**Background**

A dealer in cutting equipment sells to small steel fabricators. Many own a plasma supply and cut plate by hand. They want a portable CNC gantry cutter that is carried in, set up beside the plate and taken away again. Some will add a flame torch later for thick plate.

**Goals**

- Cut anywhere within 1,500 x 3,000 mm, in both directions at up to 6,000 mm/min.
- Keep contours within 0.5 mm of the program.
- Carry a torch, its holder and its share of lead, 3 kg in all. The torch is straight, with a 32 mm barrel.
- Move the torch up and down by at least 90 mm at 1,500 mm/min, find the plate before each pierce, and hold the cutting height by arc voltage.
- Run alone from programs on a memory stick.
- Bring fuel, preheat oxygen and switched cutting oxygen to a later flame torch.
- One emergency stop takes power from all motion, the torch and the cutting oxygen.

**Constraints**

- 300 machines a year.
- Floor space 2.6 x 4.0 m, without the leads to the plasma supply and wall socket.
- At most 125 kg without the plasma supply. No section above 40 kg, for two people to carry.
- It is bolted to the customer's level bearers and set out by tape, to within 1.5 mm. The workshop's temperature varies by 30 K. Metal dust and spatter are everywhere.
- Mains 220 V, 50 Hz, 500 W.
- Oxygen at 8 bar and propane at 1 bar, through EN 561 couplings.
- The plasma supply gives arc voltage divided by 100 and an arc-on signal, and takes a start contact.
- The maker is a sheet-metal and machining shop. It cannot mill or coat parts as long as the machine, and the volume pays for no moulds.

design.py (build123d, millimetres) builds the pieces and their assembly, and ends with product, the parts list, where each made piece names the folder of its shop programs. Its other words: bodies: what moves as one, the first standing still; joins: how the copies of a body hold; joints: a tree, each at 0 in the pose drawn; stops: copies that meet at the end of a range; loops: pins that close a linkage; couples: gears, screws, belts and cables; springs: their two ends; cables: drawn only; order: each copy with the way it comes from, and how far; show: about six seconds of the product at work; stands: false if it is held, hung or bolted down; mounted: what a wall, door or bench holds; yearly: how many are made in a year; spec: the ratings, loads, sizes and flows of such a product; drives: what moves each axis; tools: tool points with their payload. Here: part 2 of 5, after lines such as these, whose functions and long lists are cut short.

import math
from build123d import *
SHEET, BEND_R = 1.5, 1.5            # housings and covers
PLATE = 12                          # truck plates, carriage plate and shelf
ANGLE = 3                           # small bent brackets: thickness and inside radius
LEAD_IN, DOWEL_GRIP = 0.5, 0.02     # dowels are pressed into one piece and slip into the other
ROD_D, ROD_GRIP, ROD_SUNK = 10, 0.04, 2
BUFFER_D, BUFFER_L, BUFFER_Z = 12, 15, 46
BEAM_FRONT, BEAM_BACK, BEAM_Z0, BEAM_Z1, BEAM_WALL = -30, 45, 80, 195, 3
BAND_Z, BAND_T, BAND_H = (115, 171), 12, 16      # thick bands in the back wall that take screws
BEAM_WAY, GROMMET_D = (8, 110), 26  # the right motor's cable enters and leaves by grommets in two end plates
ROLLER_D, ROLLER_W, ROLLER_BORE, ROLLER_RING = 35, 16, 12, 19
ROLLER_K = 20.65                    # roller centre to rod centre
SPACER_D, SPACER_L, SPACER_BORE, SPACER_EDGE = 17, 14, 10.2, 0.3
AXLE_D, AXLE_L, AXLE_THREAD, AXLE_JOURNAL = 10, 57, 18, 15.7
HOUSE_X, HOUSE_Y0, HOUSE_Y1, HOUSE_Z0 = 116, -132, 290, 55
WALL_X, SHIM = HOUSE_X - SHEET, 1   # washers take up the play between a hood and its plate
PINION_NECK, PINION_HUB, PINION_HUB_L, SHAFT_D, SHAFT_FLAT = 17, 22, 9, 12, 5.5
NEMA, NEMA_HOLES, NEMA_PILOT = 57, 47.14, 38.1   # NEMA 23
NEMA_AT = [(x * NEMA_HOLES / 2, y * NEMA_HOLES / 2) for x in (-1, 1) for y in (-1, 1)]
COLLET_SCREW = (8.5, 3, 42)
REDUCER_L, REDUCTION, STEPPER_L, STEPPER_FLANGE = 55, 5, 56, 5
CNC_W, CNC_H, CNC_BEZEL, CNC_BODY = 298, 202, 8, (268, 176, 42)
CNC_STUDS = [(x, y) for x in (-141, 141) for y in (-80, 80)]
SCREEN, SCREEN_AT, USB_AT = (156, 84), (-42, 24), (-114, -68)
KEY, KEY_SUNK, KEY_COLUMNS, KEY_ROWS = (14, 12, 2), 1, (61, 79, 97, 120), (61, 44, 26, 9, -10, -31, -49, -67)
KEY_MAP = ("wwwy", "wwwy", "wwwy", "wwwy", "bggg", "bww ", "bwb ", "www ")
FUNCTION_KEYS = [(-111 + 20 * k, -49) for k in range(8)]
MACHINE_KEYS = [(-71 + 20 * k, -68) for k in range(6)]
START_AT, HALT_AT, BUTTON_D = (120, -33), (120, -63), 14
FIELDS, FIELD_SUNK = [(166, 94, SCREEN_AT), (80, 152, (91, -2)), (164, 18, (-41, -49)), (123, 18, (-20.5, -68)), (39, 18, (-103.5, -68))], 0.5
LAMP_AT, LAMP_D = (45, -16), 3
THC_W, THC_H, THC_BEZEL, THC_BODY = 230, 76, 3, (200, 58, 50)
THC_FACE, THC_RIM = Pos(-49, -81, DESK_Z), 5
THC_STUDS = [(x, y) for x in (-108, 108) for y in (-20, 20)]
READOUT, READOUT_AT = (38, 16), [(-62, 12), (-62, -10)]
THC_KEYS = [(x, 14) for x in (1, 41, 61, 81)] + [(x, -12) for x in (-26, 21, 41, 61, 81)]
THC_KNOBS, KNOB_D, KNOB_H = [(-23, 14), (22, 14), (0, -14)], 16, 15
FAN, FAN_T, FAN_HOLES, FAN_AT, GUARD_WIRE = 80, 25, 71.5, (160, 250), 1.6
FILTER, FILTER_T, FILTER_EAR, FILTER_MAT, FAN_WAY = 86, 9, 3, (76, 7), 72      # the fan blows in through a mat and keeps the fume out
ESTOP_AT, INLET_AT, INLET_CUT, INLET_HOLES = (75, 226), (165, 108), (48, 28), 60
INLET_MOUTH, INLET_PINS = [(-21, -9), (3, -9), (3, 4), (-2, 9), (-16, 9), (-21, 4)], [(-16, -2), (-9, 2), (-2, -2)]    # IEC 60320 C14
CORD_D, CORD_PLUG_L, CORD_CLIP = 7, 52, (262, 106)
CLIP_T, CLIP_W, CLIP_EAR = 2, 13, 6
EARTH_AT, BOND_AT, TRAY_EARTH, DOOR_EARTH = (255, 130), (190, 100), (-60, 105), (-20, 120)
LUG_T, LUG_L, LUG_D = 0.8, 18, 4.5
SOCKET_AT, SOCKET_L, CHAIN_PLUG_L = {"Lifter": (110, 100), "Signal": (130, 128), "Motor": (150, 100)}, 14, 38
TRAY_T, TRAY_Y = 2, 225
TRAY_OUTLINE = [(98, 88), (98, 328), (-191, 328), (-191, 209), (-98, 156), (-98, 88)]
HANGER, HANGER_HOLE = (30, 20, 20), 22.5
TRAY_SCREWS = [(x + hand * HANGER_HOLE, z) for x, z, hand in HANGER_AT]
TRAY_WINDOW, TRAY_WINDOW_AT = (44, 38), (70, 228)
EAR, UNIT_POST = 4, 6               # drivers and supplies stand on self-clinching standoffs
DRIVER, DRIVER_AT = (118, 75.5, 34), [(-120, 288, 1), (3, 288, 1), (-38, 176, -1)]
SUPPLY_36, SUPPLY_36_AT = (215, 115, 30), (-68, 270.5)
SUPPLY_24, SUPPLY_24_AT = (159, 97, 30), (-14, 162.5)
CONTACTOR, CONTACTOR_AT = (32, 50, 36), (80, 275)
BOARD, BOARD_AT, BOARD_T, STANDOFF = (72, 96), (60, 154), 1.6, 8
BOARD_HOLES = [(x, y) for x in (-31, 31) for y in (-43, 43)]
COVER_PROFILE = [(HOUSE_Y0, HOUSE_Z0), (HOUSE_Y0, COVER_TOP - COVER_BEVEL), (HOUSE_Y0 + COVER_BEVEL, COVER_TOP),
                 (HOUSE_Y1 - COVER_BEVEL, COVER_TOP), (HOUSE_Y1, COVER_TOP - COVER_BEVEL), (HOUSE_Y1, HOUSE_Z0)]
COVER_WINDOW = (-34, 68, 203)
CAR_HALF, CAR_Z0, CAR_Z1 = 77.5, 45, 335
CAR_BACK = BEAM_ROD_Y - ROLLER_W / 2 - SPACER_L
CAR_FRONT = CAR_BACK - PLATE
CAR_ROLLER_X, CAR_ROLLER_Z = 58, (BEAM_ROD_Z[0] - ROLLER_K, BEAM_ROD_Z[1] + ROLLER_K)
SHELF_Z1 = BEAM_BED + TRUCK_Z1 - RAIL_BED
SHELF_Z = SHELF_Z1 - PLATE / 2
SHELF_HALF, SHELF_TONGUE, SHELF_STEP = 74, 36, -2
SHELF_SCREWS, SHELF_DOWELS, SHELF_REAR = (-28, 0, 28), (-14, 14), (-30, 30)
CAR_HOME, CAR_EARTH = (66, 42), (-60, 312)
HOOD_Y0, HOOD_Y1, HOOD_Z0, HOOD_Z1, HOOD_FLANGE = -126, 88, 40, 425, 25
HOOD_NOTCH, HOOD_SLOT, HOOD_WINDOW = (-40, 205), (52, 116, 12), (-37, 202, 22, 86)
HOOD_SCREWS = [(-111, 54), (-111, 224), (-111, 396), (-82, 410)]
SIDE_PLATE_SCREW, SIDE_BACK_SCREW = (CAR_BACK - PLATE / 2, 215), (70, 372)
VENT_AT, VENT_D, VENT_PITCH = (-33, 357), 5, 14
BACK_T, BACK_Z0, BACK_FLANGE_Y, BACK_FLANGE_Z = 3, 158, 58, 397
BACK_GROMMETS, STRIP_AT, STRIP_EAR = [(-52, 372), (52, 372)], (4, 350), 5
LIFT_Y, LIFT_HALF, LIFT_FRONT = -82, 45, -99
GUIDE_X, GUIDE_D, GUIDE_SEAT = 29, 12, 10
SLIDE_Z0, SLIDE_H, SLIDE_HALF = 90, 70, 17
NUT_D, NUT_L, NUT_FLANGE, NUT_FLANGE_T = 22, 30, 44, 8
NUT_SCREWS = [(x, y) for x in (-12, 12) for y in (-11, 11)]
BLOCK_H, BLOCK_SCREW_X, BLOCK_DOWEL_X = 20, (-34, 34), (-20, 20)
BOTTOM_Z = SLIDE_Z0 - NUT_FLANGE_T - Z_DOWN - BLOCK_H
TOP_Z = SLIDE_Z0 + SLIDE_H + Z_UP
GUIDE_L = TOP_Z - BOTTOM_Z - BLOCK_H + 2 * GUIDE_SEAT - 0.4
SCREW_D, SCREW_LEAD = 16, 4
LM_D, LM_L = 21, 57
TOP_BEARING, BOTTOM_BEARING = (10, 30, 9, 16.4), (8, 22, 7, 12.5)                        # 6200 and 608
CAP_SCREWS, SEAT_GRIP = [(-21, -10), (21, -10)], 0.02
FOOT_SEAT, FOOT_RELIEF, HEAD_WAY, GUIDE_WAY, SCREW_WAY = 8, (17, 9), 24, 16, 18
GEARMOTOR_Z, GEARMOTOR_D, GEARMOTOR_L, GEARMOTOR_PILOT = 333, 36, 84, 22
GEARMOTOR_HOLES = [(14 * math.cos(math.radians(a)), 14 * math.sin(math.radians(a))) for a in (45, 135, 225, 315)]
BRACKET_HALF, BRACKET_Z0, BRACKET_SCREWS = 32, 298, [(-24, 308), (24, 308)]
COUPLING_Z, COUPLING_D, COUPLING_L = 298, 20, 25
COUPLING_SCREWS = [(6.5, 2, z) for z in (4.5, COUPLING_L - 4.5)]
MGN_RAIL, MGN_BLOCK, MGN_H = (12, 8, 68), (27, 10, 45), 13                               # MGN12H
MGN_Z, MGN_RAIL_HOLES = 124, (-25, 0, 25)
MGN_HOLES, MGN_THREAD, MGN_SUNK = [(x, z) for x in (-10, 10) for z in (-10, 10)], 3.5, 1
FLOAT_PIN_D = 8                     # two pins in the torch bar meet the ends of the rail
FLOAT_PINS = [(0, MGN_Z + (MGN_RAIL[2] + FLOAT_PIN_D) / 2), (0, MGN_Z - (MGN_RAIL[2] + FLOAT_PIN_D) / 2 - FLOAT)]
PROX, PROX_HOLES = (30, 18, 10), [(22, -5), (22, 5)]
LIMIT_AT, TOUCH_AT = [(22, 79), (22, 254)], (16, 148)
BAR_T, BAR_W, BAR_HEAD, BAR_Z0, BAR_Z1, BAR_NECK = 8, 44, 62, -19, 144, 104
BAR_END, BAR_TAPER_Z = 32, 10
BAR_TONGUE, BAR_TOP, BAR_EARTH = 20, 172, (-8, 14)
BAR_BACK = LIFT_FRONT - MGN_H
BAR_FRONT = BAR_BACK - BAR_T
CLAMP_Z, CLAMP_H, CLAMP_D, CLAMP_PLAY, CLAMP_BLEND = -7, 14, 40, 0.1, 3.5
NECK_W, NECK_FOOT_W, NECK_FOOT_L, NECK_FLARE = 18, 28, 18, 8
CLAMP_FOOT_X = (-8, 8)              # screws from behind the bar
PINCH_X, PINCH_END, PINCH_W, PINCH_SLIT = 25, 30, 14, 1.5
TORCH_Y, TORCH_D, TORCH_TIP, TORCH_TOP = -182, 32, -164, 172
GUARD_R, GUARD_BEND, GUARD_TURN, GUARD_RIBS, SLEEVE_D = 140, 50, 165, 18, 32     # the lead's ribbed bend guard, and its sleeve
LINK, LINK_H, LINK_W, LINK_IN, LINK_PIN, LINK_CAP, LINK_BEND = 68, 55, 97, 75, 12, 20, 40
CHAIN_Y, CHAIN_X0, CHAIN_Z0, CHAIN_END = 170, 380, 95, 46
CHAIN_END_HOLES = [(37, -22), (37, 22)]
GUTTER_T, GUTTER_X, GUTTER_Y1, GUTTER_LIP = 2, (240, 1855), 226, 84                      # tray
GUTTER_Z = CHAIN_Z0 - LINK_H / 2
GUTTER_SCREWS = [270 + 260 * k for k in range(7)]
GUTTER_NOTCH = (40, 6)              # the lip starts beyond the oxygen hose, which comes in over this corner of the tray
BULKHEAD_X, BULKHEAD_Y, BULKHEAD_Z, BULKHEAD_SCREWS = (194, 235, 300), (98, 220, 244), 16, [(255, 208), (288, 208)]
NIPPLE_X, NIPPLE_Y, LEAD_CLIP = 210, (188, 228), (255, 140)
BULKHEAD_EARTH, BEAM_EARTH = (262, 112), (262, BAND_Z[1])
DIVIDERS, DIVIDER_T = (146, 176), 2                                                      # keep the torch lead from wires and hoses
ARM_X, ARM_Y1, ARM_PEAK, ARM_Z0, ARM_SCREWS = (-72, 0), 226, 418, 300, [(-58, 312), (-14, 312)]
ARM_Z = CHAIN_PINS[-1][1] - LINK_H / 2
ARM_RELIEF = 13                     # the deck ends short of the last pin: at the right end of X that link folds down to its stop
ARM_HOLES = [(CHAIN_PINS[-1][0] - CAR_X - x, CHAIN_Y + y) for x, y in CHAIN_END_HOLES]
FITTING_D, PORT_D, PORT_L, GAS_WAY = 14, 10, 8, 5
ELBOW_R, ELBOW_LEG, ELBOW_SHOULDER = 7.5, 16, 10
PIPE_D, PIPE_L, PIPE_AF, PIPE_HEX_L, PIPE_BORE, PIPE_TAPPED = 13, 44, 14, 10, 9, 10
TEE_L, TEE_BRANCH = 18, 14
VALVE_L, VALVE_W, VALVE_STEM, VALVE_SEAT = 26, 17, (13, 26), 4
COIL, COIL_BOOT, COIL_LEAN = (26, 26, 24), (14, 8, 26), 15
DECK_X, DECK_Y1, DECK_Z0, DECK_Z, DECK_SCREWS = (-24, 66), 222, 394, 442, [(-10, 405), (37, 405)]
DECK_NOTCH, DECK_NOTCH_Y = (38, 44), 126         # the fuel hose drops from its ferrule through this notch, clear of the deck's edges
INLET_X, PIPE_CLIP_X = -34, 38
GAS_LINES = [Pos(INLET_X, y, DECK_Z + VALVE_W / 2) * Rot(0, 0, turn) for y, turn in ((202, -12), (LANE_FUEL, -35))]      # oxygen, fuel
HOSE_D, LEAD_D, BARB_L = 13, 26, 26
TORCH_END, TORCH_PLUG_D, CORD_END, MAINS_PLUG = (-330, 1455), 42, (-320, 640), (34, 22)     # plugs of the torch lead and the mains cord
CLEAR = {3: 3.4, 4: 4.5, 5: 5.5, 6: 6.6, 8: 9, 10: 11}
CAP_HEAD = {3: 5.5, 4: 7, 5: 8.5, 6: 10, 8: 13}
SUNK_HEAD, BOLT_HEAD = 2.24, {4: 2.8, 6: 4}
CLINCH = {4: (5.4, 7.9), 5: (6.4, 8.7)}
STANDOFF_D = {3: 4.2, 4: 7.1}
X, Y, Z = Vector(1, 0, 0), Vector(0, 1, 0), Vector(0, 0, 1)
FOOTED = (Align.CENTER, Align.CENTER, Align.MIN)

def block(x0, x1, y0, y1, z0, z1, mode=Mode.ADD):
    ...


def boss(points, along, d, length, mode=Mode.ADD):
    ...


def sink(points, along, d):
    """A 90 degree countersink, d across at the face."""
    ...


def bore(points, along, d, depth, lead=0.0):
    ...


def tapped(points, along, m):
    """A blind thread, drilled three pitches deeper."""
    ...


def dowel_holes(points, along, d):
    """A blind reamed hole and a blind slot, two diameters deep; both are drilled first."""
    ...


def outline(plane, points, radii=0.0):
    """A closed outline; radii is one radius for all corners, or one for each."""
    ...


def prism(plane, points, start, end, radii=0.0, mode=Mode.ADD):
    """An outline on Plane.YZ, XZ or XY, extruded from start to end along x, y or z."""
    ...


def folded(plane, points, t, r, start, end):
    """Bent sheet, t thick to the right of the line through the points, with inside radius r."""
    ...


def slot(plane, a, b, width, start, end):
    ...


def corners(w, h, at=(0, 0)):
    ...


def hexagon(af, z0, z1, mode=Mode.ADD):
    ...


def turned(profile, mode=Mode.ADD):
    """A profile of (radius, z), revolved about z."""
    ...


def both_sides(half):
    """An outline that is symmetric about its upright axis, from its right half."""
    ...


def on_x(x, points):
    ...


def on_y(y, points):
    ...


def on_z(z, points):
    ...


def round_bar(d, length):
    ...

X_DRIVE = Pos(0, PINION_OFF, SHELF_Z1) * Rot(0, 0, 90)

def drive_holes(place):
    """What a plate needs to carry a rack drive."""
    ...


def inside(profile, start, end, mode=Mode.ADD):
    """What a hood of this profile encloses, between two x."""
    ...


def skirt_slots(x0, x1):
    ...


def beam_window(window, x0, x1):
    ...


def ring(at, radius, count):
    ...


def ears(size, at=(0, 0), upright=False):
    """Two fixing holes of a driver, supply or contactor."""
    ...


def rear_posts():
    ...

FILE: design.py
def front_posts():
    return [*ears(SUPPLY_36, SUPPLY_36_AT), *ears(SUPPLY_24, SUPPLY_24_AT)]


def board_posts():
    return [(BOARD_AT[0] + x, BOARD_AT[1] + z) for x, z in BOARD_HOLES]


def make_electronics_tray():
    with BuildPart() as part:
        prism(Plane.XZ, TRAY_OUTLINE, TRAY_Y, TRAY_Y + TRAY_T, 4)
        prism(Plane.XZ, corners(*TRAY_WINDOW, TRAY_WINDOW_AT), TRAY_Y, TRAY_Y + TRAY_T, 8, Mode.SUBTRACT)
        bore(on_y(TRAY_Y, rear_posts() + front_posts()), Y, STANDOFF_D[4], TRAY_T)
        bore(on_y(TRAY_Y, board_posts()), Y, STANDOFF_D[3], TRAY_T)
        bore(on_y(TRAY_Y, [TRAY_EARTH, *TRAY_SCREWS]), Y, CLEAR[4], TRAY_T)
    return part.part


def make_tray_hanger():
    """Welded to a side of the housing, x = 0; the tray lies on y = 0."""
    reach, foot, wide = HANGER
    with BuildPart() as part:
        folded(Plane.XY, [(0, -foot), (0, 0), (reach, 0)], TRAY_T, TRAY_T, -wide / 2, wide / 2)
        bore([(HANGER_HOLE, 0, 0)], -Y, CLINCH[4][0], TRAY_T)
    return part.part


def make_relay_board():
    with BuildPart() as part:
        prism(Plane.XY, corners(*BOARD), 0, BOARD_T)
        bore(on_z(0, BOARD_HOLES), Z, 3.2, BOARD_T)
    return part.part


def make_cover_hood():
    with BuildPart() as part:
        folded(Plane.YZ, COVER_PROFILE, SHEET, BEND_R, -HOUSE_X, HOUSE_X)
    return part.part


def make_cover_inner_side():
    with BuildPart() as part:
        inside(COVER_PROFILE, -HOUSE_X, -WALL_X)
        beam_window(COVER_WINDOW, -HOUSE_X, -WALL_X)
        skirt_slots(-HOUSE_X, -WALL_X)
    return part.part


def make_cover_outer_side():
    with BuildPart() as part:
        inside(COVER_PROFILE, WALL_X, HOUSE_X)
        skirt_slots(WALL_X, HOUSE_X)
    return part.part


# ---------------------------------------------------------------- carriage and lifter

def block_points(xs, z0):
    return [(x, z0 + BLOCK_H / 2) for x in xs]


def prox_screws(at):
    return [(at[0] + x, at[1] + z) for x, z in PROX_HOLES]


def make_carriage_plate():
    with BuildPart() as part:
        prism(Plane.XZ, corners(2 * CAR_HALF, CAR_Z1 - CAR_Z0, (0, (CAR_Z0 + CAR_Z1) / 2)), CAR_FRONT, CAR_BACK, 4)
        prism(Plane.XZ, corners(90, 76, (0, 145)), CAR_FRONT, CAR_BACK, 12, Mode.SUBTRACT)
        bore([(k * CAR_ROLLER_X, CAR_FRONT, z) for k in (-1, 1) for z in CAR_ROLLER_Z], Y, AXLE_D, PLATE, LEAD_IN)
        bore([(x, CAR_FRONT, SHELF_Z) for x in SHELF_SCREWS], Y, CLEAR[6], PLATE)
        bore([(x, CAR_FRONT, SHELF_Z) for x in SHELF_DOWELS], Y, 5 - DOWEL_GRIP, PLATE, LEAD_IN)
        for z0 in (BOTTOM_Z, TOP_Z):
            bore(on_y(CAR_FRONT, block_points(BLOCK_SCREW_X, z0)), Y, CLEAR[5], PLATE)
            bore(on_y(CAR_FRONT, block_points(BLOCK_DOWEL_X, z0)), Y, 5 - DOWEL_GRIP, PLATE, LEAD_IN)
        bore(on_y(CAR_FRONT, BRACKET_SCREWS), Y, 6, PLATE)
        bore(on_y(CAR_FRONT, [CAR_EARTH]), Y, 4, PLATE)
        bore(on_y(CAR_FRONT, [p for at in LIMIT_AT for p in prox_screws(at)]), Y, 3, PLATE)
        for k in (-1, 1):
            tapped([(k * CAR_HALF, *SIDE_PLATE_SCREW)], X * -k, 4)
    return part.part


def make_shelf():
    rear = HOOD_Y1 - BACK_T
    plan = both_sides([(SHELF_TONGUE, CAR_BACK), (SHELF_TONGUE, SHELF_STEP), (SHELF_HALF, SHELF_STEP), (SHELF_HALF, rear)])
    with BuildPart() as part:
        prism(Plane.XY, plan, SHELF_Z1 - PLATE, SHELF_Z1, [0, 7, 2, 3, 3, 2, 7, 0])
        drive_holes(X_DRIVE)
        bore([(*CAR_HOME, SHELF_Z1)], -Z, 8, PLATE)     # M8 x 1
        tapped([(x, CAR_BACK, SHELF_Z) for x in SHELF_SCREWS], Y, 6)
        dowel_holes([(x, CAR_BACK, SHELF_Z) for x in SHELF_DOWELS], Y, 5)
        tapped([(x, rear, SHELF_Z) for x in SHELF_REAR], -Y, 5)
    return part.part


def lifter_block(rod_face, rod_way):
    """Origin on the screw's axis, at the block's underside."""
    back = CAR_FRONT - LIFT_Y
    prism(Plane.XY, [(-LIFT_HALF, LIFT_FRONT - LIFT_Y - 1), (LIFT_HALF, LIFT_FRONT - LIFT_Y - 1), (LIFT_HALF, back), (-LIFT_HALF, back)], 0, BLOCK_H, [4, 4, 0, 0])
    bore([(k * GUIDE_X, 0, rod_face) for k in (-1, 1)], rod_way, GUIDE_D, GUIDE_SEAT, LEAD_IN)
    tapped(on_y(back, block_points(BLOCK_SCREW_X, 0)), -Y, 5)
    dowel_holes(on_y(back, block_points(BLOCK_DOWEL_X, 0)), -Y, 5)


def make_bottom_block():
    with BuildPart() as part:
        lifter_block(BLOCK_H, -Z)
        bore([(0, 0, BLOCK_H)], -Z, BOTTOM_BEARING[1] - SEAT_GRIP, FOOT_SEAT, LEAD_IN)
        bore([(0, 0, BLOCK_H)], -Z, *FOOT_RELIEF)
    return part.part


def make_top_block():
    with BuildPart() as part:
        lifter_block(0, Z)
        bore([(0, 0, BLOCK_H)], -Z, TOP_BEARING[1], TOP_BEARING[2], LEAD_IN)
        bore([(0, 0, BLOCK_H)], -Z, HEAD_WAY, BLOCK_H)
        tapped(on_z(BLOCK_H, CAP_SCREWS), -Z, 4)
    return part.part


def make_bearing_cap():
    with BuildPart() as part:
        prism(Plane.XY, corners(56, 38, (0, 1)), 0, ANGLE, 5)
        bore([(0, 0, 0)], Z, 25, ANGLE)
        bore(on_z(0, CAP_SCREWS), Z, CLEAR[4], ANGLE)
    return part.part


def make_lifter_rod():
    with BuildPart() as part:
        Cylinder(GUIDE_D / 2, GUIDE_L, align=FOOTED)
        chamfer(part.edges().filter_by(GeomType.CIRCLE), LEAD_IN)
    return part.part


def make_slide():
    """Origin on the screw's axis, at the underside."""
    rods, front = [(k * GUIDE_X, 0, 0) for k in (-1, 1)], -SLIDE_HALF
    with BuildPart() as part:
        prism(Plane.XY, corners(2 * LIFT_HALF, 2 * SLIDE_HALF), 0, SLIDE_H, 2)
        bore(rods, Z, LM_D, LM_L, LEAD_IN)
        bore(rods, Z, GUIDE_WAY, SLIDE_H)
        bore([(0, 0, 0)], Z, NUT_D, NUT_L + 1, LEAD_IN)
        bore([(0, 0, 0)], Z, SCREW_WAY, SLIDE_H)
        tapped(on_z(0, NUT_SCREWS), Z, 4)
        bore([(0, front, MGN_Z - SLIDE_Z0 + z) for z in MGN_RAIL_HOLES], Y, 3, SLIDE_HALF)
        tapped([(x, front, z - SLIDE_Z0) for x, z in prox_screws(TOUCH_AT)], Y, 3)
    return part.part


def make_motor_bracket():
    """Origin on the motor's axis, at its face."""
    back = CAR_FRONT - LIFT_Y
    with BuildPart() as part:
        folded(Plane.YZ, [(-21, 0), (back, 0), (back, BRACKET_Z0 - GEARMOTOR_Z)], ANGLE, ANGLE, -BRACKET_HALF, BRACKET_HALF)
        bore([(0, 0, 0)], -Z, GEARMOTOR_PILOT + 0.2, ANGLE)
        bore(on_z(0, GEARMOTOR_HOLES), -Z, CLEAR[3], ANGLE)
        bore([(x, back, z - GEARMOTOR_Z) for x, z in BRACKET_SCREWS], -Y, CLEAR[6], ANGLE)
    return part.part


def make_torch_bar():
    plan = both_sides([(BAR_END / 2, BAR_Z0), (BAR_W / 2, BAR_TAPER_Z), (BAR_W / 2, BAR_NECK - 9), (BAR_HEAD / 2, BAR_NECK), (BAR_HEAD / 2, BAR_Z1),
                       (BAR_TONGUE / 2, BAR_Z1), (BAR_TONGUE / 2, BAR_TOP)])
    screws = [(x, BAR_FRONT, MGN_Z + z) for x, z in MGN_HOLES]
    with BuildPart() as part:
        prism(Plane.XZ, plan, BAR_FRONT, BAR_BACK, 4)
        bore(screws, Y, CLEAR[3], BAR_T)
        sink(screws, Y, SUNK_HEAD * 3 + 2 * MGN_SUNK)
        bore(on_y(BAR_FRONT, FLOAT_PINS), Y, FLOAT_PIN_D - DOWEL_GRIP, BAR_T, LEAD_IN)
        bore(on_y(BAR_FRONT, clamp_screws()), Y, CLEAR[5], BAR_T)
        bore(on_y(BAR_FRONT, [BAR_EARTH]), Y, CLEAR[4], BAR_T)
    return part.part


def clamp_screws():
    return [(x, CLAMP_Z) for x in CLAMP_FOOT_X]


def clamp_blank():
    """Ring, lugs and neck; origin on the torch's axis."""
    foot = BAR_FRONT - TORCH_Y
    neck = both_sides([(NECK_W / 2, 0), (NECK_W / 2, foot - NECK_FOOT_L - NECK_FLARE), (NECK_FOOT_W / 2, foot - NECK_FOOT_L), (NECK_FOOT_W / 2, foot)])
    with BuildPart() as part:
        with BuildSketch() as plan:
            Circle(CLAMP_D / 2)
            add(outline(Plane.XY, neck, [0, 10, 10, 1, 1, 10, 10, 0]))
            with Locations((PINCH_END / 2, 0)):
                RectangleRounded(PINCH_END, PINCH_W, 1)
            roots = [v for v in plan.vertices() if v.X > -NECK_W and abs(math.hypot(v.X, v.Y) - CLAMP_D / 2) < 0.01]
            fillet(roots, CLAMP_BLEND)
        extrude(amount=CLAMP_H / 2, both=True)
    return part.part


def make_torch_clamp():
    with BuildPart() as part:
        add(clamp_blank())
        bore([(0, 0, CLAMP_H / 2)], -Z, TORCH_D + CLAMP_PLAY, CLAMP_H, LEAD_IN)
        tapped([(x, BAR_FRONT - TORCH_Y, 0) for x in CLAMP_FOOT_X], -Y, 5)
        bore([(PINCH_X, 0, 0)], -Y, CLEAR[4], PINCH_W / 2)
        bore([(PINCH_X, 0, 0)], Y, 4, PINCH_W / 2)
        block(0, PINCH_END, -PINCH_SLIT / 2, PINCH_SLIT / 2, -CLAMP_H, CLAMP_H, Mode.SUBTRACT)
    return part.part


def make_lifter_hood():
    web, clear = CAR_HALF - SHEET - BEND_R, 5
    width, high, radius = HOOD_SLOT
    x, z, wide, tall = HOOD_WINDOW
    with BuildPart() as part:
        folded(Plane.YZ, [(HOOD_Y0, HOOD_Z0), (HOOD_Y0, HOOD_Z1), (HOOD_Y1, HOOD_Z1)], SHEET, BEND_R, -web, web)
        lip = HOOD_Y0 + HOOD_FLANGE
        folded(Plane.XY, [(CAR_HALF, lip), (CAR_HALF, HOOD_Y0), (-CAR_HALF, HOOD_Y0), (-CAR_HALF, lip)], SHEET, BEND_R, HOOD_Z0, HOOD_Z1 - clear)
        lip = HOOD_Z1 - HOOD_FLANGE
        folded(Plane.XZ, [(-CAR_HALF, lip), (-CAR_HALF, HOOD_Z1), (CAR_HALF, HOOD_Z1), (CAR_HALF, lip)], SHEET, BEND_R, HOOD_Y0 + clear, HOOD_Y1 - BACK_T - 1)
        for k in (-1, 1):
            slot(Plane.YZ, (HOOD_Y0 + 4.5, HOOD_Z1 - 4.5), (HOOD_Y0 + 30, HOOD_Z1 - 30), 2, k * (CAR_HALF - SHEET), k * CAR_HALF)
            bore(on_x(k * CAR_HALF, HOOD_SCREWS), X * -k, CLINCH[4][0], SHEET)
        prism(Plane.XZ, corners(width, 2 * (high - HOOD_Z0), (0, HOOD_Z0)), HOOD_Y0, HOOD_Y0 + SHEET, radius, Mode.SUBTRACT)
        prism(Plane.XZ, corners(wide, tall, (x, z)), HOOD_Y0, HOOD_Y0 + SHEET, 8, Mode.SUBTRACT)
    return part.part


def side_screws():
    return [*HOOD_SCREWS, SIDE_PLATE_SCREW, SIDE_BACK_SCREW]


def make_lifter_side():
    y, z = HOOD_NOTCH
    plan = [(HOOD_Y0, HOOD_Z0), (y, HOOD_Z0), (y, z), (HOOD_Y1, z), (HOOD_Y1, HOOD_Z1), (HOOD_Y0, HOOD_Z1)]
    with BuildPart() as part:
        prism(Plane.YZ, plan, 0, SHEET, [1, 3, 3, 3, 1, BEND_R + SHEET])
        bore(on_x(0, side_screws()), X, CLEAR[4], SHEET)
        bore(on_x(0, [VENT_AT, *ring(VENT_AT, VENT_PITCH, 6), *ring(VENT_AT, 2 * VENT_PITCH, 12)]), X, VENT_D, SHEET)
    return part.part


def strip_screws():
    return [(STRIP_AT[0] + k * 30, STRIP_AT[1]) for k in (-1, 1)]


def make_lifter_back():
    web = CAR_HALF - 2 * BACK_T
    with BuildPart() as part:
        folded(Plane.XY, [(-CAR_HALF, BACK_FLANGE_Y), (-CAR_HALF, HOOD_Y1), (CAR_HALF, HOOD_Y1), (CAR_HALF, BACK_FLANGE_Y)], BACK_T, BACK_T, BACK_Z0, BACK_FLANGE_Z)
        block(-web, web, HOOD_Y1 - BACK_T, HOOD_Y1, BACK_Z0, HOOD_Z1 - SHEET - 0.5)
        bore([(x, HOOD_Y1, SHELF_Z) for x in SHELF_REAR], -Y, CLEAR[5], BACK_T)
        bore(on_y(HOOD_Y1, ARM_SCREWS + DECK_SCREWS), -Y, CLINCH[5][0], BACK_T)
        bore(on_y(HOOD_Y1, strip_screws()), -Y, 3, BACK_T)
        bore(on_y(HOOD_Y1, BACK_GROMMETS), -Y, GROMMET_D, BACK_T)
        for k in (-1, 1):
            bore(on_x(k * CAR_HALF, [SIDE_BACK_SCREW]), X * -k, CLINCH[4][0], BACK_T)
    return part.part


# ---------------------------------------------------------------- chain supports and gas manifold

def make_chain_tray():
    floor = GUTTER_Z - GUTTER_T
    with BuildPart() as part:
        folded(Plane.YZ, [(GUTTER_Y1, GUTTER_LIP), (GUTTER_Y1, floor), (BEAM_BACK, floor), (BEAM_BACK, BAND_Z[0] + 10)], GUTTER_T, GUTTER_T, *GUTTER_X)
        prism(Plane.XY, corners(2 * GUTTER_NOTCH[0], 2 * GUTTER_NOTCH[1], (GUTTER_X[0], GUTTER_Y1)), floor, GUTTER_LIP, GUTTER_T / 2, Mode.SUBTRACT)
        bore([(x, BEAM_BACK, BAND_Z[0]) for x in GUTTER_SCREWS], Y, CLEAR[5], GUTTER_T)
        bore(on_z(floor, [BULKHEAD_EARTH]), Z, CLEAR[4], GUTTER_T)
        bore(on_z(floor, gutter_nuts()), Z, CLINCH[5][0], GUTTER_T)
    return part.part


def gutter_nuts():
    return [(CHAIN_X0 - x, CHAIN_Y + y) for x, y in CHAIN_END_HOLES] + BULKHEAD_SCREWS + [LEAD_CLIP]


def make_bulkhead():
    (x0, web, x1), (y0, lip, y1) = BULKHEAD_X, BULKHEAD_Y
    with BuildPart() as part:
        folded(Plane.XZ, [(x1, GUTTER_Z), (web, GUTTER_Z), (web, BULKHEAD_Z), (x0, BULKHEAD_Z)], ANGLE, ANGLE, y0, y1)
        block(x0, x1, lip, y1, GUTTER_Z - ANGLE, GUTTER_Z + ANGLE, Mode.SUBTRACT)
        bore(on_z(GUTTER_Z, [*BULKHEAD_SCREWS, LEAD_CLIP]), Z, CLEAR[5], ANGLE)
        bore(on_z(GUTTER_Z, [BULKHEAD_EARTH]), Z, CLEAR[4], ANGLE)
        bore([(NIPPLE_X, y, BULKHEAD_Z) for y in NIPPLE_Y], Z, 10.2, ANGLE)
    return part.part

def make_chain_bracket():
    x0, x1 = ARM_X
    with BuildPart() as part:
        folded(Plane.YZ, [(HOOD_Y1, ARM_Z0), (HOOD_Y1, ARM_Z), (ARM_Y1 - ANGLE, ARM_Z), (ARM_Y1 - ANGLE, ARM_PEAK)], ANGLE, ANGLE, x0, x1)
        prism(Plane.XZ, [(x0 + 4, ARM_PEAK), (x1 - 24, ARM_Z + 20), (x1, ARM_Z + 20), (x1, ARM_PEAK)], ARM_Y1 - ANGLE, ARM_Y1, mode=Mode.SUBTRACT)
        prism(Plane.XY, corners(2 * ARM_RELIEF, 2 * (LINK_W + ANGLE), (x1, CHAIN_Y + LINK_W / 2)), ARM_Z0, ARM_PEAK, ANGLE, Mode.SUBTRACT)
        bore(on_y(HOOD_Y1, ARM_SCREWS), Y, CLEAR[5], ANGLE)
        bore(on_z(ARM_Z, ARM_HOLES), -Z, CLINCH[5][0], ANGLE)
    return part.part


def pipe_clips():
    """One on each gas line, with its screw on the side away from the other line."""
    return [line * Pos(PIPE_CLIP_X, side * clip_reach(PIPE_D), -VALVE_W / 2) * Rot(0, 0, 90 * side) for line, side in zip(GAS_LINES, (1, -1))]


def deck_holes():
    return [(clip.position.X, clip.position.Y) for clip in pipe_clips()]


def make_valve_bracket():
    with BuildPart() as part:
        folded(Plane.YZ, [(HOOD_Y1, DECK_Z0), (HOOD_Y1, DECK_Z), (DECK_Y1, DECK_Z)], ANGLE, ANGLE, *DECK_X)
        prism(Plane.XY, corners(2 * DECK_NOTCH[0], DECK_NOTCH[1], (DECK_X[1], DECK_NOTCH_Y)), DECK_Z - ANGLE, DECK_Z, ANGLE, Mode.SUBTRACT)
        bore(on_y(HOOD_Y1, DECK_SCREWS), Y, CLEAR[5], ANGLE)
        bore(on_z(DECK_Z, deck_holes()), -Z, CLINCH[4][0], ANGLE)
    return part.part


def make_gas_pipe():
    """Tapped M10 x 1 at both ends; its clip slides on over the round one."""
    with BuildPart() as part:
        hexagon(PIPE_AF, 0, PIPE_HEX_L)
        boss([(0, 0, 0)], Z, PIPE_D, PIPE_L)
        chamfer(part.edges().sort_by(Axis.Z)[-1], SPACER_EDGE)
        bore([(0, 0, 0)], Z, PIPE_BORE, PIPE_L)
        for z, way in ((0, Z), (PIPE_L, -Z)):
            bore([(0, 0, z)], way, PORT_D, PIPE_TAPPED)
    return part.part


# ---------------------------------------------------------------- bought: drives and guides

def tube(outside, bore_d, length):
    with BuildPart() as part:
        Cylinder(outside / 2, length, align=FOOTED)
        bore([(0, 0, 0)], Z, bore_d, length)
    return part.part


def make_roller_hub():
    return tube(ROLLER_RING, ROLLER_BORE, ROLLER_W)


def make_roller():
    with BuildPart() as part:
        turned([(ROLLER_RING / 2 + 0.05, 0.4), (14, 0.4), (14, 0), (ROLLER_D / 2, 0), (ROLLER_D / 2, ROLLER_W), (14, ROLLER_W),
                (14, ROLLER_W - 0.4), (ROLLER_RING / 2 + 0.05, ROLLER_W - 0.4)])
        with Locations((0, 0, ROLLER_W / 2)):
            Torus(ROLLER_K, ROD_D / 2 + 0.02, mode=Mode.SUBTRACT)
    return part.part


def make_stepper():
    """Face at z = 0, shaft down, socket toward +y."""
    with BuildPart() as part:
        prism(Plane.XY, corners(NEMA, NEMA), 0, STEPPER_L, 4)
        bore(on_z(STEPPER_FLANGE, [(x * 1.1, y * 1.1) for x, y in NEMA_AT]), Z, 17, STEPPER_L)
        boss([(0, 0, 0)], -Z, NEMA_PILOT, 1.6)
        bore(on_z(0, NEMA_AT), Z, 5.2, STEPPER_FLANGE)
        bore([(0, 0, 10)], Z, 31, STEPPER_L - 20)
        bore([(0, 0, -2)], Z, 8.1, STEPPER_L - 2)
        block(-8, 8, NEMA / 2, NEMA / 2 + 5, STEPPER_L - 14, STEPPER_L - 3)
    return part.part


def make_stepper_rotor():
    with BuildPart() as part:
        boss([(0, 0, -21)], Z, 8, STEPPER_L + 16)
        boss([(0, 0, 10.1)], Z, 30.4, STEPPER_L - 20.2)
    return part.part


def make_reducer():
    """Output face at z = 0."""
    with BuildPart() as part:
        for z0, z1 in ((0, 13), (REDUCER_L - 22, REDUCER_L)):
            prism(Plane.XY, corners(NEMA, NEMA), z0, z1, 4)
        boss([(0, 0, 0)], Z, NEMA - 1, REDUCER_L)
        boss([(0, 0, 0)], -Z, NEMA_PILOT, 2)
        bore([(0, 0, REDUCER_L)], -Z, NEMA_PILOT + 0.05, 2, LEAD_IN)
        bore([(0, 0, REDUCER_L)], -Z, 30, 24)
        bore([COLLET_SCREW], Y, 8, NEMA)
        bore([(0, 0, 14)], Z, 40, 18)
        bore([(0, 0, -2)], Z, SHAFT_D + 0.1, 17)
        bore(on_z(0, NEMA_AT), Z, 5, 10)
        bore(on_z(REDUCER_L, NEMA_AT), -Z, 5, 10)
    return part.part


def slit_clamp(seat, m, z0, z1):
    """A slit along +x, and the holes of the screw that draws it shut."""
    x, y, z = seat
    block(0, 3 * x, -0.5, 0.5, z0, z1, Mode.SUBTRACT)
    bore([seat], Y, CAP_HEAD[m] + 0.3, 2 * x)
    bore([seat], -Y, CLEAR[m], y)
    bore([(x, 0, z)], -Y, m, 2 * x)


def make_reducer_sun():
    """With the collet that clamps the motor's shaft."""
    with BuildPart() as part:
        boss([(0, 0, 20)], Z, 9, 12.5)
        boss([(0, 0, 32.5)], Z, 29, 17.5)
        bore([(0, 0, 50)], -Z, 8, 16.5, LEAD_IN)
        slit_clamp(COLLET_SCREW, 4, 35, 50)
    return part.part


def make_reducer_carrier():
    with BuildPart() as part:
        turned([(0, -30), (SHAFT_D / 2 - LEAD_IN, -30), (SHAFT_D / 2 - 0.01, -29.5), (SHAFT_D / 2 - 0.01, 14.1), (19.5, 14.1), (19.5, 31.9),
                (5, 31.9), (5, 19.5), (0, 19.5)])
        block(SHAFT_FLAT, SHAFT_D, -SHAFT_D, SHAFT_D, -30, -3, Mode.SUBTRACT)
    return part.part


def make_buffer():
    with BuildPart() as part:
        Cylinder(BUFFER_D / 2, BUFFER_L, align=FOOTED)
        fillet(part.edges().sort_by(Axis.Z)[-1], 1.5)
        boss([(0, 0, 0)], -Z, 4, 5)
    return part.part


def make_home_switch():
    """Sensing face at z = 0; M8 x 1 barrel."""
    with BuildPart() as part:
        Cylinder(4, 36, align=FOOTED)
        boss([(0, 0, 36)], Z, 6, 6)
    return part.part


def make_flat_switch():
    """Lies on z = 0 and senses upward near x = 0."""
    with BuildPart() as part:
        prism(Plane.XY, corners(PROX[0], PROX[1], (PROX[0] / 2, 0)), 0, PROX[2], 1)
        block(17, PROX[0], -PROX[1], PROX[1], 6, PROX[2], Mode.SUBTRACT)
        bore(on_z(0, PROX_HOLES), Z, 3.2, PROX[2])
    return part.part


def make_lead_screw():
    """Tr16 x 4, in the carriage's heights: journal, thread, collar, bearing seat, M10 x 1, coupling end."""
    foot, seat = BOTTOM_Z + BLOCK_H, TOP_Z + BLOCK_H
    with BuildPart() as part:
        for d, z0, z1 in ((8, foot - 8, foot - 0.5), (11, foot - 0.5, foot + 1), (SCREW_D, foot + 1, TOP_Z - 3), (14, TOP_Z - 3, seat - TOP_BEARING[2]),
                          (10, seat - TOP_BEARING[2], seat + 11), (8, seat + 11, COUPLING_Z + 11)):
            boss([(0, 0, z0)], Z, d, z1 - z0)
        chamfer([part.edges().sort_by(Axis.Z)[k] for k in (0, -1)], LEAD_IN)
    return part.part


def make_lead_nut():
    with BuildPart() as part:
        Cylinder(NUT_FLANGE / 2, NUT_FLANGE_T, align=(Align.CENTER, Align.CENTER, Align.MAX))
        Box(NUT_FLANGE, 2 * SLIDE_HALF, 2 * NUT_FLANGE_T, mode=Mode.INTERSECT)
        boss([(0, 0, 0)], Z, NUT_D - 0.04, NUT_L)
        chamfer(part.edges().sort_by(Axis.Z)[-1], LEAD_IN)
        bore([(0, 0, NUT_L)], -Z, SCREW_D + 0.1, NUT_L + NUT_FLANGE_T)
        bore(on_z(0, NUT_SCREWS), -Z, CLEAR[4], NUT_FLANGE_T)
        sink(on_z(-NUT_FLANGE_T, NUT_SCREWS), Z, SUNK_HEAD * 4)
    return part.part


def make_ball_bushing():
    return tube(LM_D, GUIDE_D + 0.02, LM_L)


def inner_ring(size):
    return tube(size[3], size[0], size[2])


def outer_ring(size):
    with BuildPart() as part:
        add(tube(size[1], size[3] + 0.1, size[2]))
        for z, way in ((0, Z), (size[2], -Z)):
            bore([(0, 0, z)], way, size[1] - 5, 0.3)
    return part.part


def make_gearmotor():
    """Face at z = 0, shaft down, socket toward -x."""
    with BuildPart() as part:
        boss([(0, 0, 0)], Z, GEARMOTOR_D, 27)
        boss([(0, 0, 27)], Z, GEARMOTOR_D - 0.4, GEARMOTOR_L - 27)
        boss([(0, 0, 0)], -Z, GEARMOTOR_PILOT, 2)
        bore([(0, 0, -2)], Z, 8.1, 12)
        bore([(0, 0, 10)], Z, 20, 10)
        bore(on_z(0, GEARMOTOR_HOLES), Z, 3, 7)
        block(-23, -16, -6, 6, GEARMOTOR_L - 14, GEARMOTOR_L - 4)
    return part.part


def make_gearmotor_shaft():
    with BuildPart() as part:
        turned([(0, -21), (3.5, -21), (4, -20.5), (4, 10.1), (9.9, 10.1), (9.9, 19.9), (0, 19.9)])
    return part.part


def make_coupling():
    with BuildPart() as part:
        add(tube(COUPLING_D, 8, COUPLING_L))
        for z in (9, 12, 15):
            turned([(7, z), (COUPLING_D, z), (COUPLING_D, z + 1), (7, z + 1)], Mode.SUBTRACT)
        for seat in COUPLING_SCREWS:
            slit_clamp(seat, 3, seat[2] - 6.5, seat[2] + 6.5)
    return part.part


def make_float_rail():
    """Lies on y = 0 and faces -y."""
    wide, high, long = MGN_RAIL
    with BuildPart() as part:
        block(-wide / 2, wide / 2, 0, -high, -long / 2, long / 2)
        for k in (-1, 1):
            block(k * (wide / 2 - 1), k * wide, -4.5, -6.5, -long, long, Mode.SUBTRACT)
        bore([(0, -high, z) for z in MGN_RAIL_HOLES], Y, 3.5, high)
        bore([(0, -high, z) for z in MGN_RAIL_HOLES], Y, 6, 4.5)
    return part.part


def make_float_block():
    wide, high, long = MGN_BLOCK
    side = MGN_RAIL[0] / 2 + 0.02
    with BuildPart() as part:
        block(-wide / 2, wide / 2, high - MGN_H, -MGN_H, -long / 2, long / 2)
        block(-side, side, 0, -MGN_RAIL[1] - 0.02, -long, long, Mode.SUBTRACT)
        for k in (-1, 1):
            block(k * (side - 1), k * side, -4.52, -6.48, -long / 2, long / 2)
        bore(on_y(-MGN_H, MGN_HOLES), Y, 3, MGN_THREAD)
    return part.part


# ---------------------------------------------------------------- bought: torch, chain and gas fittings; the torch's tip is z = 0

def make_torch():
    top, r = TORCH_TOP - TORCH_TIP, TORCH_D / 2
    with BuildPart() as part:
        turned([(0, 40), (r - 3, 40), (r - 3, 50), (r, 50), (r, top - 4), (r - 1, top), (0, top)])
        for z in (70, 78, 86, top - 34, top - 26, top - 18):
            turned([(r - 0.6, z), (r + 1, z), (r + 1, z + 2), (r - 0.6, z + 2)], Mode.SUBTRACT)
        boss([(0, 0, 40)], -Z, 16, 22)
    return part.part


def guard_place(angle):
    """Along the bend guard, which rises from the origin and curves toward +x."""
    return Pos(GUARD_R, 0, 0) * Rot(0, angle, 0) * Pos(-GUARD_R, 0, 0)


def make_bend_guard():
    with BuildPart() as part:
        with BuildSketch():
            Circle(LEAD_D / 2 + 1)
            Circle(LEAD_D / 2, mode=Mode.SUBTRACT)
        revolve(axis=Axis((GUARD_R, 0, 0), Y), revolution_arc=GUARD_BEND)
        for k in range(GUARD_RIBS):
            with BuildSketch(Plane(guard_place(GUARD_BEND * (k + 0.3) / GUARD_RIBS))):
                Circle(TORCH_D / 2 - 0.5)
                Circle(LEAD_D / 2 + 0.5, mode=Mode.SUBTRACT)
            extrude(amount=3)
    return part.part


def make_torch_plug():
    """Central plug for the plasma supply: current, air and pilot lead."""
    with BuildPart() as part:
        turned([(0, 0), (LEAD_D / 2 + 2, 0), (17, 50), (TORCH_PLUG_D / 2, 54), (TORCH_PLUG_D / 2, 80), (7, 80), (7, 92), (0, 92)])
    return part.part


def clip_reach(d):
    return d / 2 + CLIP_T + CLIP_EAR


def p_clip(d, m, squeeze=0.2):
    """Its screw is on the z axis; the cable or pipe runs along y, on the -x side."""
    centre = (-clip_reach(d), -CLIP_W / 2, d / 2 + CLIP_T)
    with BuildPart() as part:
        boss([centre], Y, d + 2 * CLIP_T, CLIP_W)
        block(centre[0], CLIP_EAR, -CLIP_W / 2, CLIP_W / 2, 0, CLIP_T)
        bore([centre], Y, d - squeeze, CLIP_W)
        bore([(0, 0, 0)], Z, CLEAR[m], CLIP_T)
    return part.part


def make_torch_collar():
    with BuildPart() as part:
        turned([(8, 37), (14.5, 37), (TORCH_D / 2, 39), (TORCH_D / 2, 50), (13, 50), (13, 40), (8, 40)])
    return part.part


def make_torch_cup():
    with BuildPart() as part:
        turned([(8, 12), (10.5, 12), (14.5, 22), (14.5, 37), (8, 37)])
    return part.part


def make_torch_nozzle():
    with BuildPart() as part:
        turned([(0.75, 0), (3, 0), (7.9, 7), (7.9, 18), (6, 18), (6, 8), (0.75, 2.5)])
    return part.part


def make_torch_electrode():
    with BuildPart() as part:
        turned([(0, 4.5), (1.5, 4.5), (4.5, 8.5), (4.5, 18), (0, 18)])
    return part.part


def chain_laps(eye, stud):
    """Side plates of a link from the pivot at x = 0 (outer laps) to that at x = LINK (inner laps)."""
    r, out, lap = LINK_H / 2, LINK_W / 2, (LINK_W + LINK_IN) / 4
    for k in (-1, 1):
        for wanted, x, far, y0, y1, hole in ((eye, 0, LINK, lap + 0.2, out, LINK_PIN + 0.2), (stud, LINK, 0, LINK_IN / 2, lap, LINK_PIN)):
            if wanted:
                with BuildSketch(Plane.XZ.offset(-k * y0)) as plate:
                    with Locations((x, 0)):
                        Circle(r)
                        Rectangle(52 if eye and stud else CHAIN_END, LINK_H, align=(Align.MIN if far else Align.MAX, Align.CENTER))
                        Circle(hole / 2, mode=Mode.SUBTRACT)
                    if eye and stud:
                        with Locations((far, 0)):
                            Circle(r + 0.5, mode=Mode.SUBTRACT)
                extrude(plate.sketch, y1 - y0, Y * k)
        block(LINK / 2 - 5, LINK / 2 + 5, k * LINK_IN / 2, k * out, -r, r)


def make_chain_link():
    with BuildPart() as part:
        chain_laps(True, True)
        for k in (-1, 1):
            block(22, LINK - 22, -LINK_IN / 2, LINK_IN / 2, k * 20, k * 26)
        for y in DIVIDERS:
            block(LINK / 2 - 6, LINK / 2 + 6, y - CHAIN_Y - DIVIDER_T / 2, y - CHAIN_Y + DIVIDER_T / 2, -20, 20)
    return part.part


def make_chain_fixed_end():
    with BuildPart() as part:
        chain_laps(False, True)
        block(LINK - CHAIN_END, LINK - 28, -LINK_IN / 2, LINK_IN / 2, -LINK_H / 2, -LINK_H / 2 + 4)
        bore([(LINK - x, y, -LINK_H / 2) for x, y in CHAIN_END_HOLES], Z, CLEAR[5], 4)
    return part.part


def make_chain_moving_end():
    with BuildPart() as part:
        chain_laps(True, False)
        block(29, CHAIN_END, -LINK_W / 2, LINK_W / 2, LINK_H / 2 - 4, LINK_H / 2)
        bore([(x, y, LINK_H / 2) for x, y in CHAIN_END_HOLES], -Z, CLEAR[5], 4)
    return part.part


def make_chain_pin():
    with BuildPart() as part:
        turned([(0, -11), (LINK_PIN / 2 - 1, -11), (LINK_PIN / 2, -10), (LINK_PIN / 2, 0), (LINK_CAP / 2, 0), (LINK_CAP / 2 - 1, 1.2), (0, 1.2)])
    return part.part


def make_hose_barb():
    """Seats on z = 0; M10 x 1 below."""
    with BuildPart() as part:
        boss([(0, 0, 0)], -Z, PORT_D, PORT_L)
        hexagon(13, 0, 6)
        boss([(0, 0, 6)], Z, HOSE_D + 2, BARB_L - 6)        # the ferrule that is crimped on the hose
        bore([(0, 0, -PORT_L)], Z, GAS_WAY, BARB_L + PORT_L)
    return part.part


def make_gas_elbow():
    """The legs' axes meet at the origin: male along +x, female along -z."""
    start, end = (0, 0, -ELBOW_R), (ELBOW_R, 0, 0)
    with BuildPart() as part:
        with BuildSketch(Plane.XY.offset(-ELBOW_R)):
            Circle(FITTING_D / 2 - 0.5)
            Circle(GAS_WAY / 2, mode=Mode.SUBTRACT)
        revolve(axis=Axis((ELBOW_R, 0, -ELBOW_R), Y), revolution_arc=90)
        boss([start], -Z, FITTING_D, ELBOW_LEG - ELBOW_R)
        boss([end], X, FITTING_D, ELBOW_SHOULDER - ELBOW_R)
        boss([(ELBOW_SHOULDER, 0, 0)], X, PORT_D, PORT_L)
        bore([start], -Z, GAS_WAY, ELBOW_LEG)
        bore([end], X, GAS_WAY, ELBOW_SHOULDER + PORT_L)
        bore([(0, 0, -ELBOW_LEG)], Z, PORT_D, PORT_L)
    return part.part


def make_gas_tee():
    """Male at both ends of its run along x, female branch toward -y."""
    with BuildPart() as part:
        boss([(-TEE_L / 2, 0, 0)], X, FITTING_D, TEE_L)
        boss([(-TEE_L / 2 - PORT_L, 0, 0)], X, PORT_D, TEE_L + 2 * PORT_L)
        boss([(0, 0, 0)], -Y, PIPE_D, TEE_BRANCH)
        bore([(-TEE_L / 2 - PORT_L, 0, 0)], X, GAS_WAY, TEE_L + 2 * PORT_L)
        bore([(0, 0, 0)], -Y, VALVE_SEAT, TEE_BRANCH)
        bore([(0, -TEE_BRANCH, 0)], Y, PORT_D, PORT_L)
    return part.part


def make_hose_end():
    """Crimped on the hose at z = 0; shut until the flame torch's nipple is pushed in."""
    with BuildPart() as part:
        turned([(0, 0), (HOSE_D / 2 + 1, 0), (HOSE_D / 2 + 1, 12), (6, 12), (6, 15), (HOSE_D / 2 + 1, 15), (HOSE_D / 2 + 1, 28), (4, 28), (4, 18), (0, 18)])
    return part.part


def make_gas_inlet():
    """Bears on z = 0, hose ferrule above, nipple below; the keying that tells fuel from oxygen is left off"""
    with BuildPart() as part:
        boss([(0, 0, 0)], -Z, 10, 12)
        boss([(0, 0, -12)], -Z, 8, 18)
        hexagon(13, 0, 6)
        boss([(0, 0, 6)], Z, HOSE_D + 2, BARB_L - 6)
        bore([(0, 0, -30)], Z, 5, BARB_L + 30)
    return part.part


def make_gas_valve():
    """In line along x, female inlet and male outlet; drawn open, without its plunger"""
    with BuildPart() as part:
        prism(Plane.YZ, corners(VALVE_W, VALVE_W), -VALVE_L / 2, VALVE_L / 2, 5)
        boss([(VALVE_L / 2, 0, 0)], X, PORT_D, PORT_L)
        boss([(0, 0, 0)], Z, *VALVE_STEM)
        hexagon(PIPE_AF, 0, VALVE_W / 2 + 4)
        bore([(-VALVE_L / 2, 0, 0)], X, PORT_D, PORT_L)
        bore([(-VALVE_L / 2, 0, 0)], X, VALVE_SEAT, VALVE_L + PORT_L)
    return part.part


def coil_boot(along=0.0):
    """A place on the axis of the boot in which the lead leaves the coil."""
    return Pos(COIL[0] / 2 - 5, 0, VALVE_STEM[1] + COIL[2] - 3) * Rot(0, COIL_LEAN, 0) * Pos(0, 0, along)


def make_valve_coil():
    long, wide, high = COIL
    root, tip, reach = COIL_BOOT
    with BuildPart() as part:
        prism(Plane.XY, corners(long, wide), VALVE_STEM[1], VALVE_STEM[1] + high, 7)
        fillet(part.edges().group_by(Axis.Z)[-1], 3)
        prism(Plane.XY, corners(12, 18, (long / 2 - 2, 0)), VALVE_STEM[1] + 3, VALVE_STEM[1] + high + 2, 3)
        with Locations(coil_boot()):
            Cone(root / 2, tip / 2, reach, align=FOOTED)
    return part.part


def make_cable_tie():
    with BuildPart() as part:
        add(tube(29, 26.6, 4))
        block(14, 18, -2.5, 2.5, -0.5, 4.5)
    return part.part


# ---------------------------------------------------------------- bought: controls and electrics

def cnc_keys(kind):
    keys = [(x, y) for row, y in zip(KEY_MAP, KEY_ROWS) for letter, x in zip(row, KEY_COLUMNS) if letter == kind]
    return keys + {"k": FUNCTION_KEYS, "t": MACHINE_KEYS[:-1], "r": MACHINE_KEYS[-1:]}.get(kind, [])


def make_controller():
    """The panel is z = 0. Its sockets face backward, near the upper edge."""
    wide, high, deep = CNC_BODY
    with BuildPart() as part:
        prism(Plane.XY, corners(CNC_W, CNC_H), 0, CNC_BEZEL, 4)
        chamfer(part.edges().group_by(Axis.Z)[-1], 1.5)
        prism(Plane.XY, corners(wide, high), -deep, 0, 2)
        boss(on_z(0, CNC_STUDS), -Z, 4, 8)
        for field in FIELDS:
            prism(Plane.XY, corners(*field), CNC_BEZEL - FIELD_SUNK, CNC_BEZEL, 3, Mode.SUBTRACT)
        with BuildSketch(Plane.XY.offset(CNC_BEZEL)):
            with Locations(LAMP_AT):
                Circle(LAMP_D / 2)
            with Locations(SCREEN_AT):
                Rectangle(*SCREEN)
            with Locations(*(p for kind in "wybgktr" for p in cnc_keys(kind))):
                Rectangle(*KEY[:2])
            with Locations(START_AT, HALT_AT):
                Circle(BUTTON_D / 2)
        extrude(amount=-KEY_SUNK, mode=Mode.SUBTRACT)
        prism(Plane.XY, corners(12.2, 4.7, USB_AT), -4, CNC_BEZEL, mode=Mode.SUBTRACT)       # USB-A
        for x in (-20, 40, 100):
            block(x - 22, x + 22, 50, 66, -deep, -deep - 8)
    return part.part


def slab(wide, high, thick, radius=0.0):
    with BuildPart() as part:
        prism(Plane.XY, corners(wide, high), 0, thick, radius)
    return part.part


def make_screen():
    return slab(*SCREEN, 0.5)


def make_key():
    return slab(*KEY, 2)


def make_button():
    return round_bar(BUTTON_D, KEY[2])


def make_lamp():
    return round_bar(LAMP_D, KEY_SUNK)


def make_usb_stick():
    with BuildPart() as part:
        prism(Plane.XY, corners(12, 4.5), -12, 1)
        prism(Plane.XY, corners(17, 8), 1, 24, 3)
    return part.part


def make_height_controller():
    wide, high, deep = THC_BODY
    with BuildPart() as part:
        prism(Plane.XY, corners(THC_W, THC_H), 0, THC_BEZEL, 1)
        prism(Plane.XY, corners(THC_W - 2 * THC_RIM, THC_H - 2 * THC_RIM), THC_BEZEL - 1.5, THC_BEZEL, mode=Mode.SUBTRACT)
        prism(Plane.XY, corners(wide, high), -deep, 0, 2)
        boss(on_z(0, THC_STUDS), -Z, 4, 8)
        for x in (-40, 20, 70):
            block(x - 18, x + 18, -8, 8, -deep, -deep - 8)
    return part.part


def make_height_keypad():
    with BuildPart() as part:
        prism(Plane.XY, corners(THC_W - 2 * THC_RIM, THC_H - 2 * THC_RIM), 0, 1.5)
        with BuildSketch(Plane.XY.offset(1.5)):
            with Locations(*READOUT_AT):
                Rectangle(*READOUT)
            with Locations(*THC_KEYS):
                Rectangle(*KEY[:2])
        extrude(amount=-KEY_SUNK, mode=Mode.SUBTRACT)
    return part.part


def make_readout():
    return slab(*READOUT, KEY_SUNK)


def make_knob():
    with BuildPart() as part:
        Cone(KNOB_D / 2, KNOB_D / 2 - 1, KNOB_H, align=FOOTED)
        chamfer(part.edges().sort_by(Axis.Z)[-1], 1)
        with PolarLocations(KNOB_D / 2 + 0.3, 12):
            Cylinder(1.2, KNOB_H, align=FOOTED, mode=Mode.SUBTRACT)
    return part.part


def make_stepper_driver():
    """Lies on z = 0; plug-in terminals along -y."""
    long, wide, high = DRIVER
    with BuildPart() as part:
        prism(Plane.XY, corners(long, wide), 0, EAR, 2)
        block(-long / 2 + 10, long / 2 - 10, -wide / 2 + 10, wide / 2, EAR, high)
        block(-44, 44, -wide / 2, -wide / 2 + 10, EAR, high - 2)
        bore(on_z(0, ears(DRIVER)), Z, CLEAR[4], EAR)
    return part.part


def supply(size):
    """Lies on z = 0; terminals at the +x end."""
    long, wide, high = size
    with BuildPart() as part:
        prism(Plane.XY, corners(long, wide), 0, EAR, 1)
        block(-long / 2 + 10, long / 2 - 16, -wide / 2, wide / 2, EAR, high)
        for k in (-1, 1):
            block(long / 2 - 16, long / 2, k * 8, k * (wide / 2 - 6), EAR, 20)
        with GridLocations(12, 0, int(long / 12) - 4, 1), Locations((0, 0, high)):
            Box(4, wide - 30, 2, mode=Mode.SUBTRACT)
        bore(on_z(0, ears(size)), Z, CLEAR[4], EAR)
    return part.part


def make_motor_supply():
    return supply(SUPPLY_36)


def make_logic_supply():
    return supply(SUPPLY_24)


def make_contactor():
    wide, long, high = CONTACTOR
    with BuildPart() as part:
        prism(Plane.XY, corners(wide, long), 0, EAR, 3)
        prism(Plane.XY, corners(wide, long - 20), EAR, high, 2)
        bore(on_z(0, ears(CONTACTOR, upright=True)), Z, CLEAR[4], EAR)
    return part.part


def make_fan():
    with BuildPart() as part:
        prism(Plane.XY, corners(FAN, FAN), 0, FAN_T, 4)
        bore([(0, 0, 0)], Z, FAN - 4, FAN_T)
        boss([(0, 0, 2)], Z, 32, FAN_T - 2)
        with Locations((0, 0, FAN_T / 2)), PolarLocations(27, 7):
            Box(24, 18, 1.5, rotation=(35, 0, 0))
        bore(on_z(0, corners(FAN_HOLES, FAN_HOLES)), Z, 4, FAN_T)
    return part.part


def make_fan_guard():
    with BuildPart() as part:
        with BuildSketch():
            for radius in (38, 31, 24, 17, 10):
                Circle(radius)
                Circle(radius - GUARD_WIRE, mode=Mode.SUBTRACT)
            for turn in (45, -45):
                Rectangle(FAN_HOLES * math.sqrt(2), 2 * GUARD_WIRE, rotation=turn)
            with Locations(*corners(FAN_HOLES, FAN_HOLES)):
                Circle(CLEAR[4] / 2 + GUARD_WIRE)
                Circle(CLEAR[4] / 2, mode=Mode.SUBTRACT)
        extrude(amount=GUARD_WIRE)
    return part.part


def make_filter_frame():
    """Lies on the wall, z = 0, with a grille over its mat."""
    screws = corners(FAN_HOLES, FAN_HOLES)
    with BuildPart() as part:
        prism(Plane.XY, corners(FILTER, FILTER), 0, FILTER_T, 5)
        bore([(0, 0, 0)], Z, *FILTER_MAT)
        with BuildSketch(Plane.XY.offset(FILTER_T)) as grille:
            Circle(FAN_WAY / 2)
            with GridLocations(7, 0, 10, 1):
                Rectangle(1.5, FILTER, mode=Mode.SUBTRACT)
        extrude(grille.sketch, -FILTER_T, mode=Mode.SUBTRACT)
        bore(on_z(0, screws), Z, CLEAR[4], FILTER_T)
        bore(on_z(FILTER_EAR, screws), Z, 9, FILTER_T)
    return part.part


def make_filter_mat():
    return round_bar(*FILTER_MAT)


def make_stop_button():
    """Bears on z = 0; M22 x 1 through the panel, contact block behind."""
    with BuildPart() as part:
        turned([(0, -38), (9.5, -38), (9.5, -12), (11, -12), (11, 0), (15, 0), (15, 8), (8, 10), (8, 18), (20, 18), (20, 24), (14, 30), (0, 32)])
    return part.part


def make_mains_inlet():
    wide, high = INLET_CUT
    with BuildPart() as part:
        prism(Plane.XY, corners(INLET_HOLES + 12, high + 6), 0, 3, 5)
        prism(Plane.XY, corners(wide - 0.6, high - 0.6), -40, 0, 1.5)
        prism(Plane.XY, INLET_MOUTH, -13, 3, mode=Mode.SUBTRACT)
        for x, y in INLET_PINS:
            block(x - 1, x + 1, y - 2, y + 2, -13, -1)
        prism(Plane.XY, corners(11, 19, (15, 0)), 3, 6, 1)
        bore([(k * INLET_HOLES / 2, 0, 0) for k in (-1, 1)], Z, CLEAR[4], 3)
    return part.part


def make_cord_connector():
    """IEC 60320 C13, as it sits in the inlet; the lever on top frees its latch."""
    x = INLET_PINS[1][0]
    with BuildPart() as part:
        prism(Plane.XY, INLET_MOUTH, -13, 3)
        for pin in INLET_PINS:
            prism(Plane.XY, corners(2.2, 4.2, pin), -13, 0, mode=Mode.SUBTRACT)
        prism(Plane.XY, corners(26, 20, (x, 0)), 3, 36, 4)
        block(x - 4, x + 4, 10, 13, 6, 26)
        boss([(x, 0, 36)], Z, CORD_D + 4, CORD_PLUG_L - 36)
    return part.part


def make_mains_plug():
    wide, high = MAINS_PLUG
    with BuildPart() as part:
        boss([(0, 0, 0)], Z, CORD_D + 4, 16)
        prism(Plane.XY, corners(wide, high), 16, 44, 6)
        for x, y in ((-8, -4), (0, 5), (8, -4)):
            prism(Plane.XY, corners(1.5, 6.4, (x, y)), 44, 62)
    return part.part


def make_earth_lug():
    with BuildPart() as part:
        add(tube(8, 4.3, LUG_T))
        block(3, LUG_L - 8, -2, 2, 0, LUG_T)
        boss([(LUG_L, 0, LUG_D / 2)], -X, LUG_D, 9)
    return part.part


def make_round_socket():
    """GX16; bears on z = 0."""
    with BuildPart() as part:
        turned([(0, -SOCKET_L), (6, -SOCKET_L), (6, -9), (8, -9), (8, 0), (9.5, 0), (9.5, 2), (8, 2), (8, 8), (0, 8)])
    return part.part


def make_plasma_plug():
    with BuildPart() as part:
        turned([(8, 2.5), (9.5, 2.5), (9.5, 13), (8, 14), (8, 28), (6, 30), (0, 30), (0, 8), (8, 8)])
        boss([(0, 0, 21)], X, 12, 22)
    return part.part


def make_chain_plug():
    with BuildPart() as part:
        turned([(8, 2.5), (9.5, 2.5), (9.5, 13), (8, 14), (8, 28), (5.5, 31), (5.5, CHAIN_PLUG_L), (0, CHAIN_PLUG_L), (0, 8), (8, 8)])
    return part.part


def make_grommet():
    r = GROMMET_D / 2
    with BuildPart() as part:
        turned([(r - 1.5, -2), (r + 2, -2), (r + 2, 0), (r, 0), (r, BACK_T), (r + 2, BACK_T), (r + 2, BACK_T + 2), (r - 1.5, BACK_T + 2)])
    return part.part
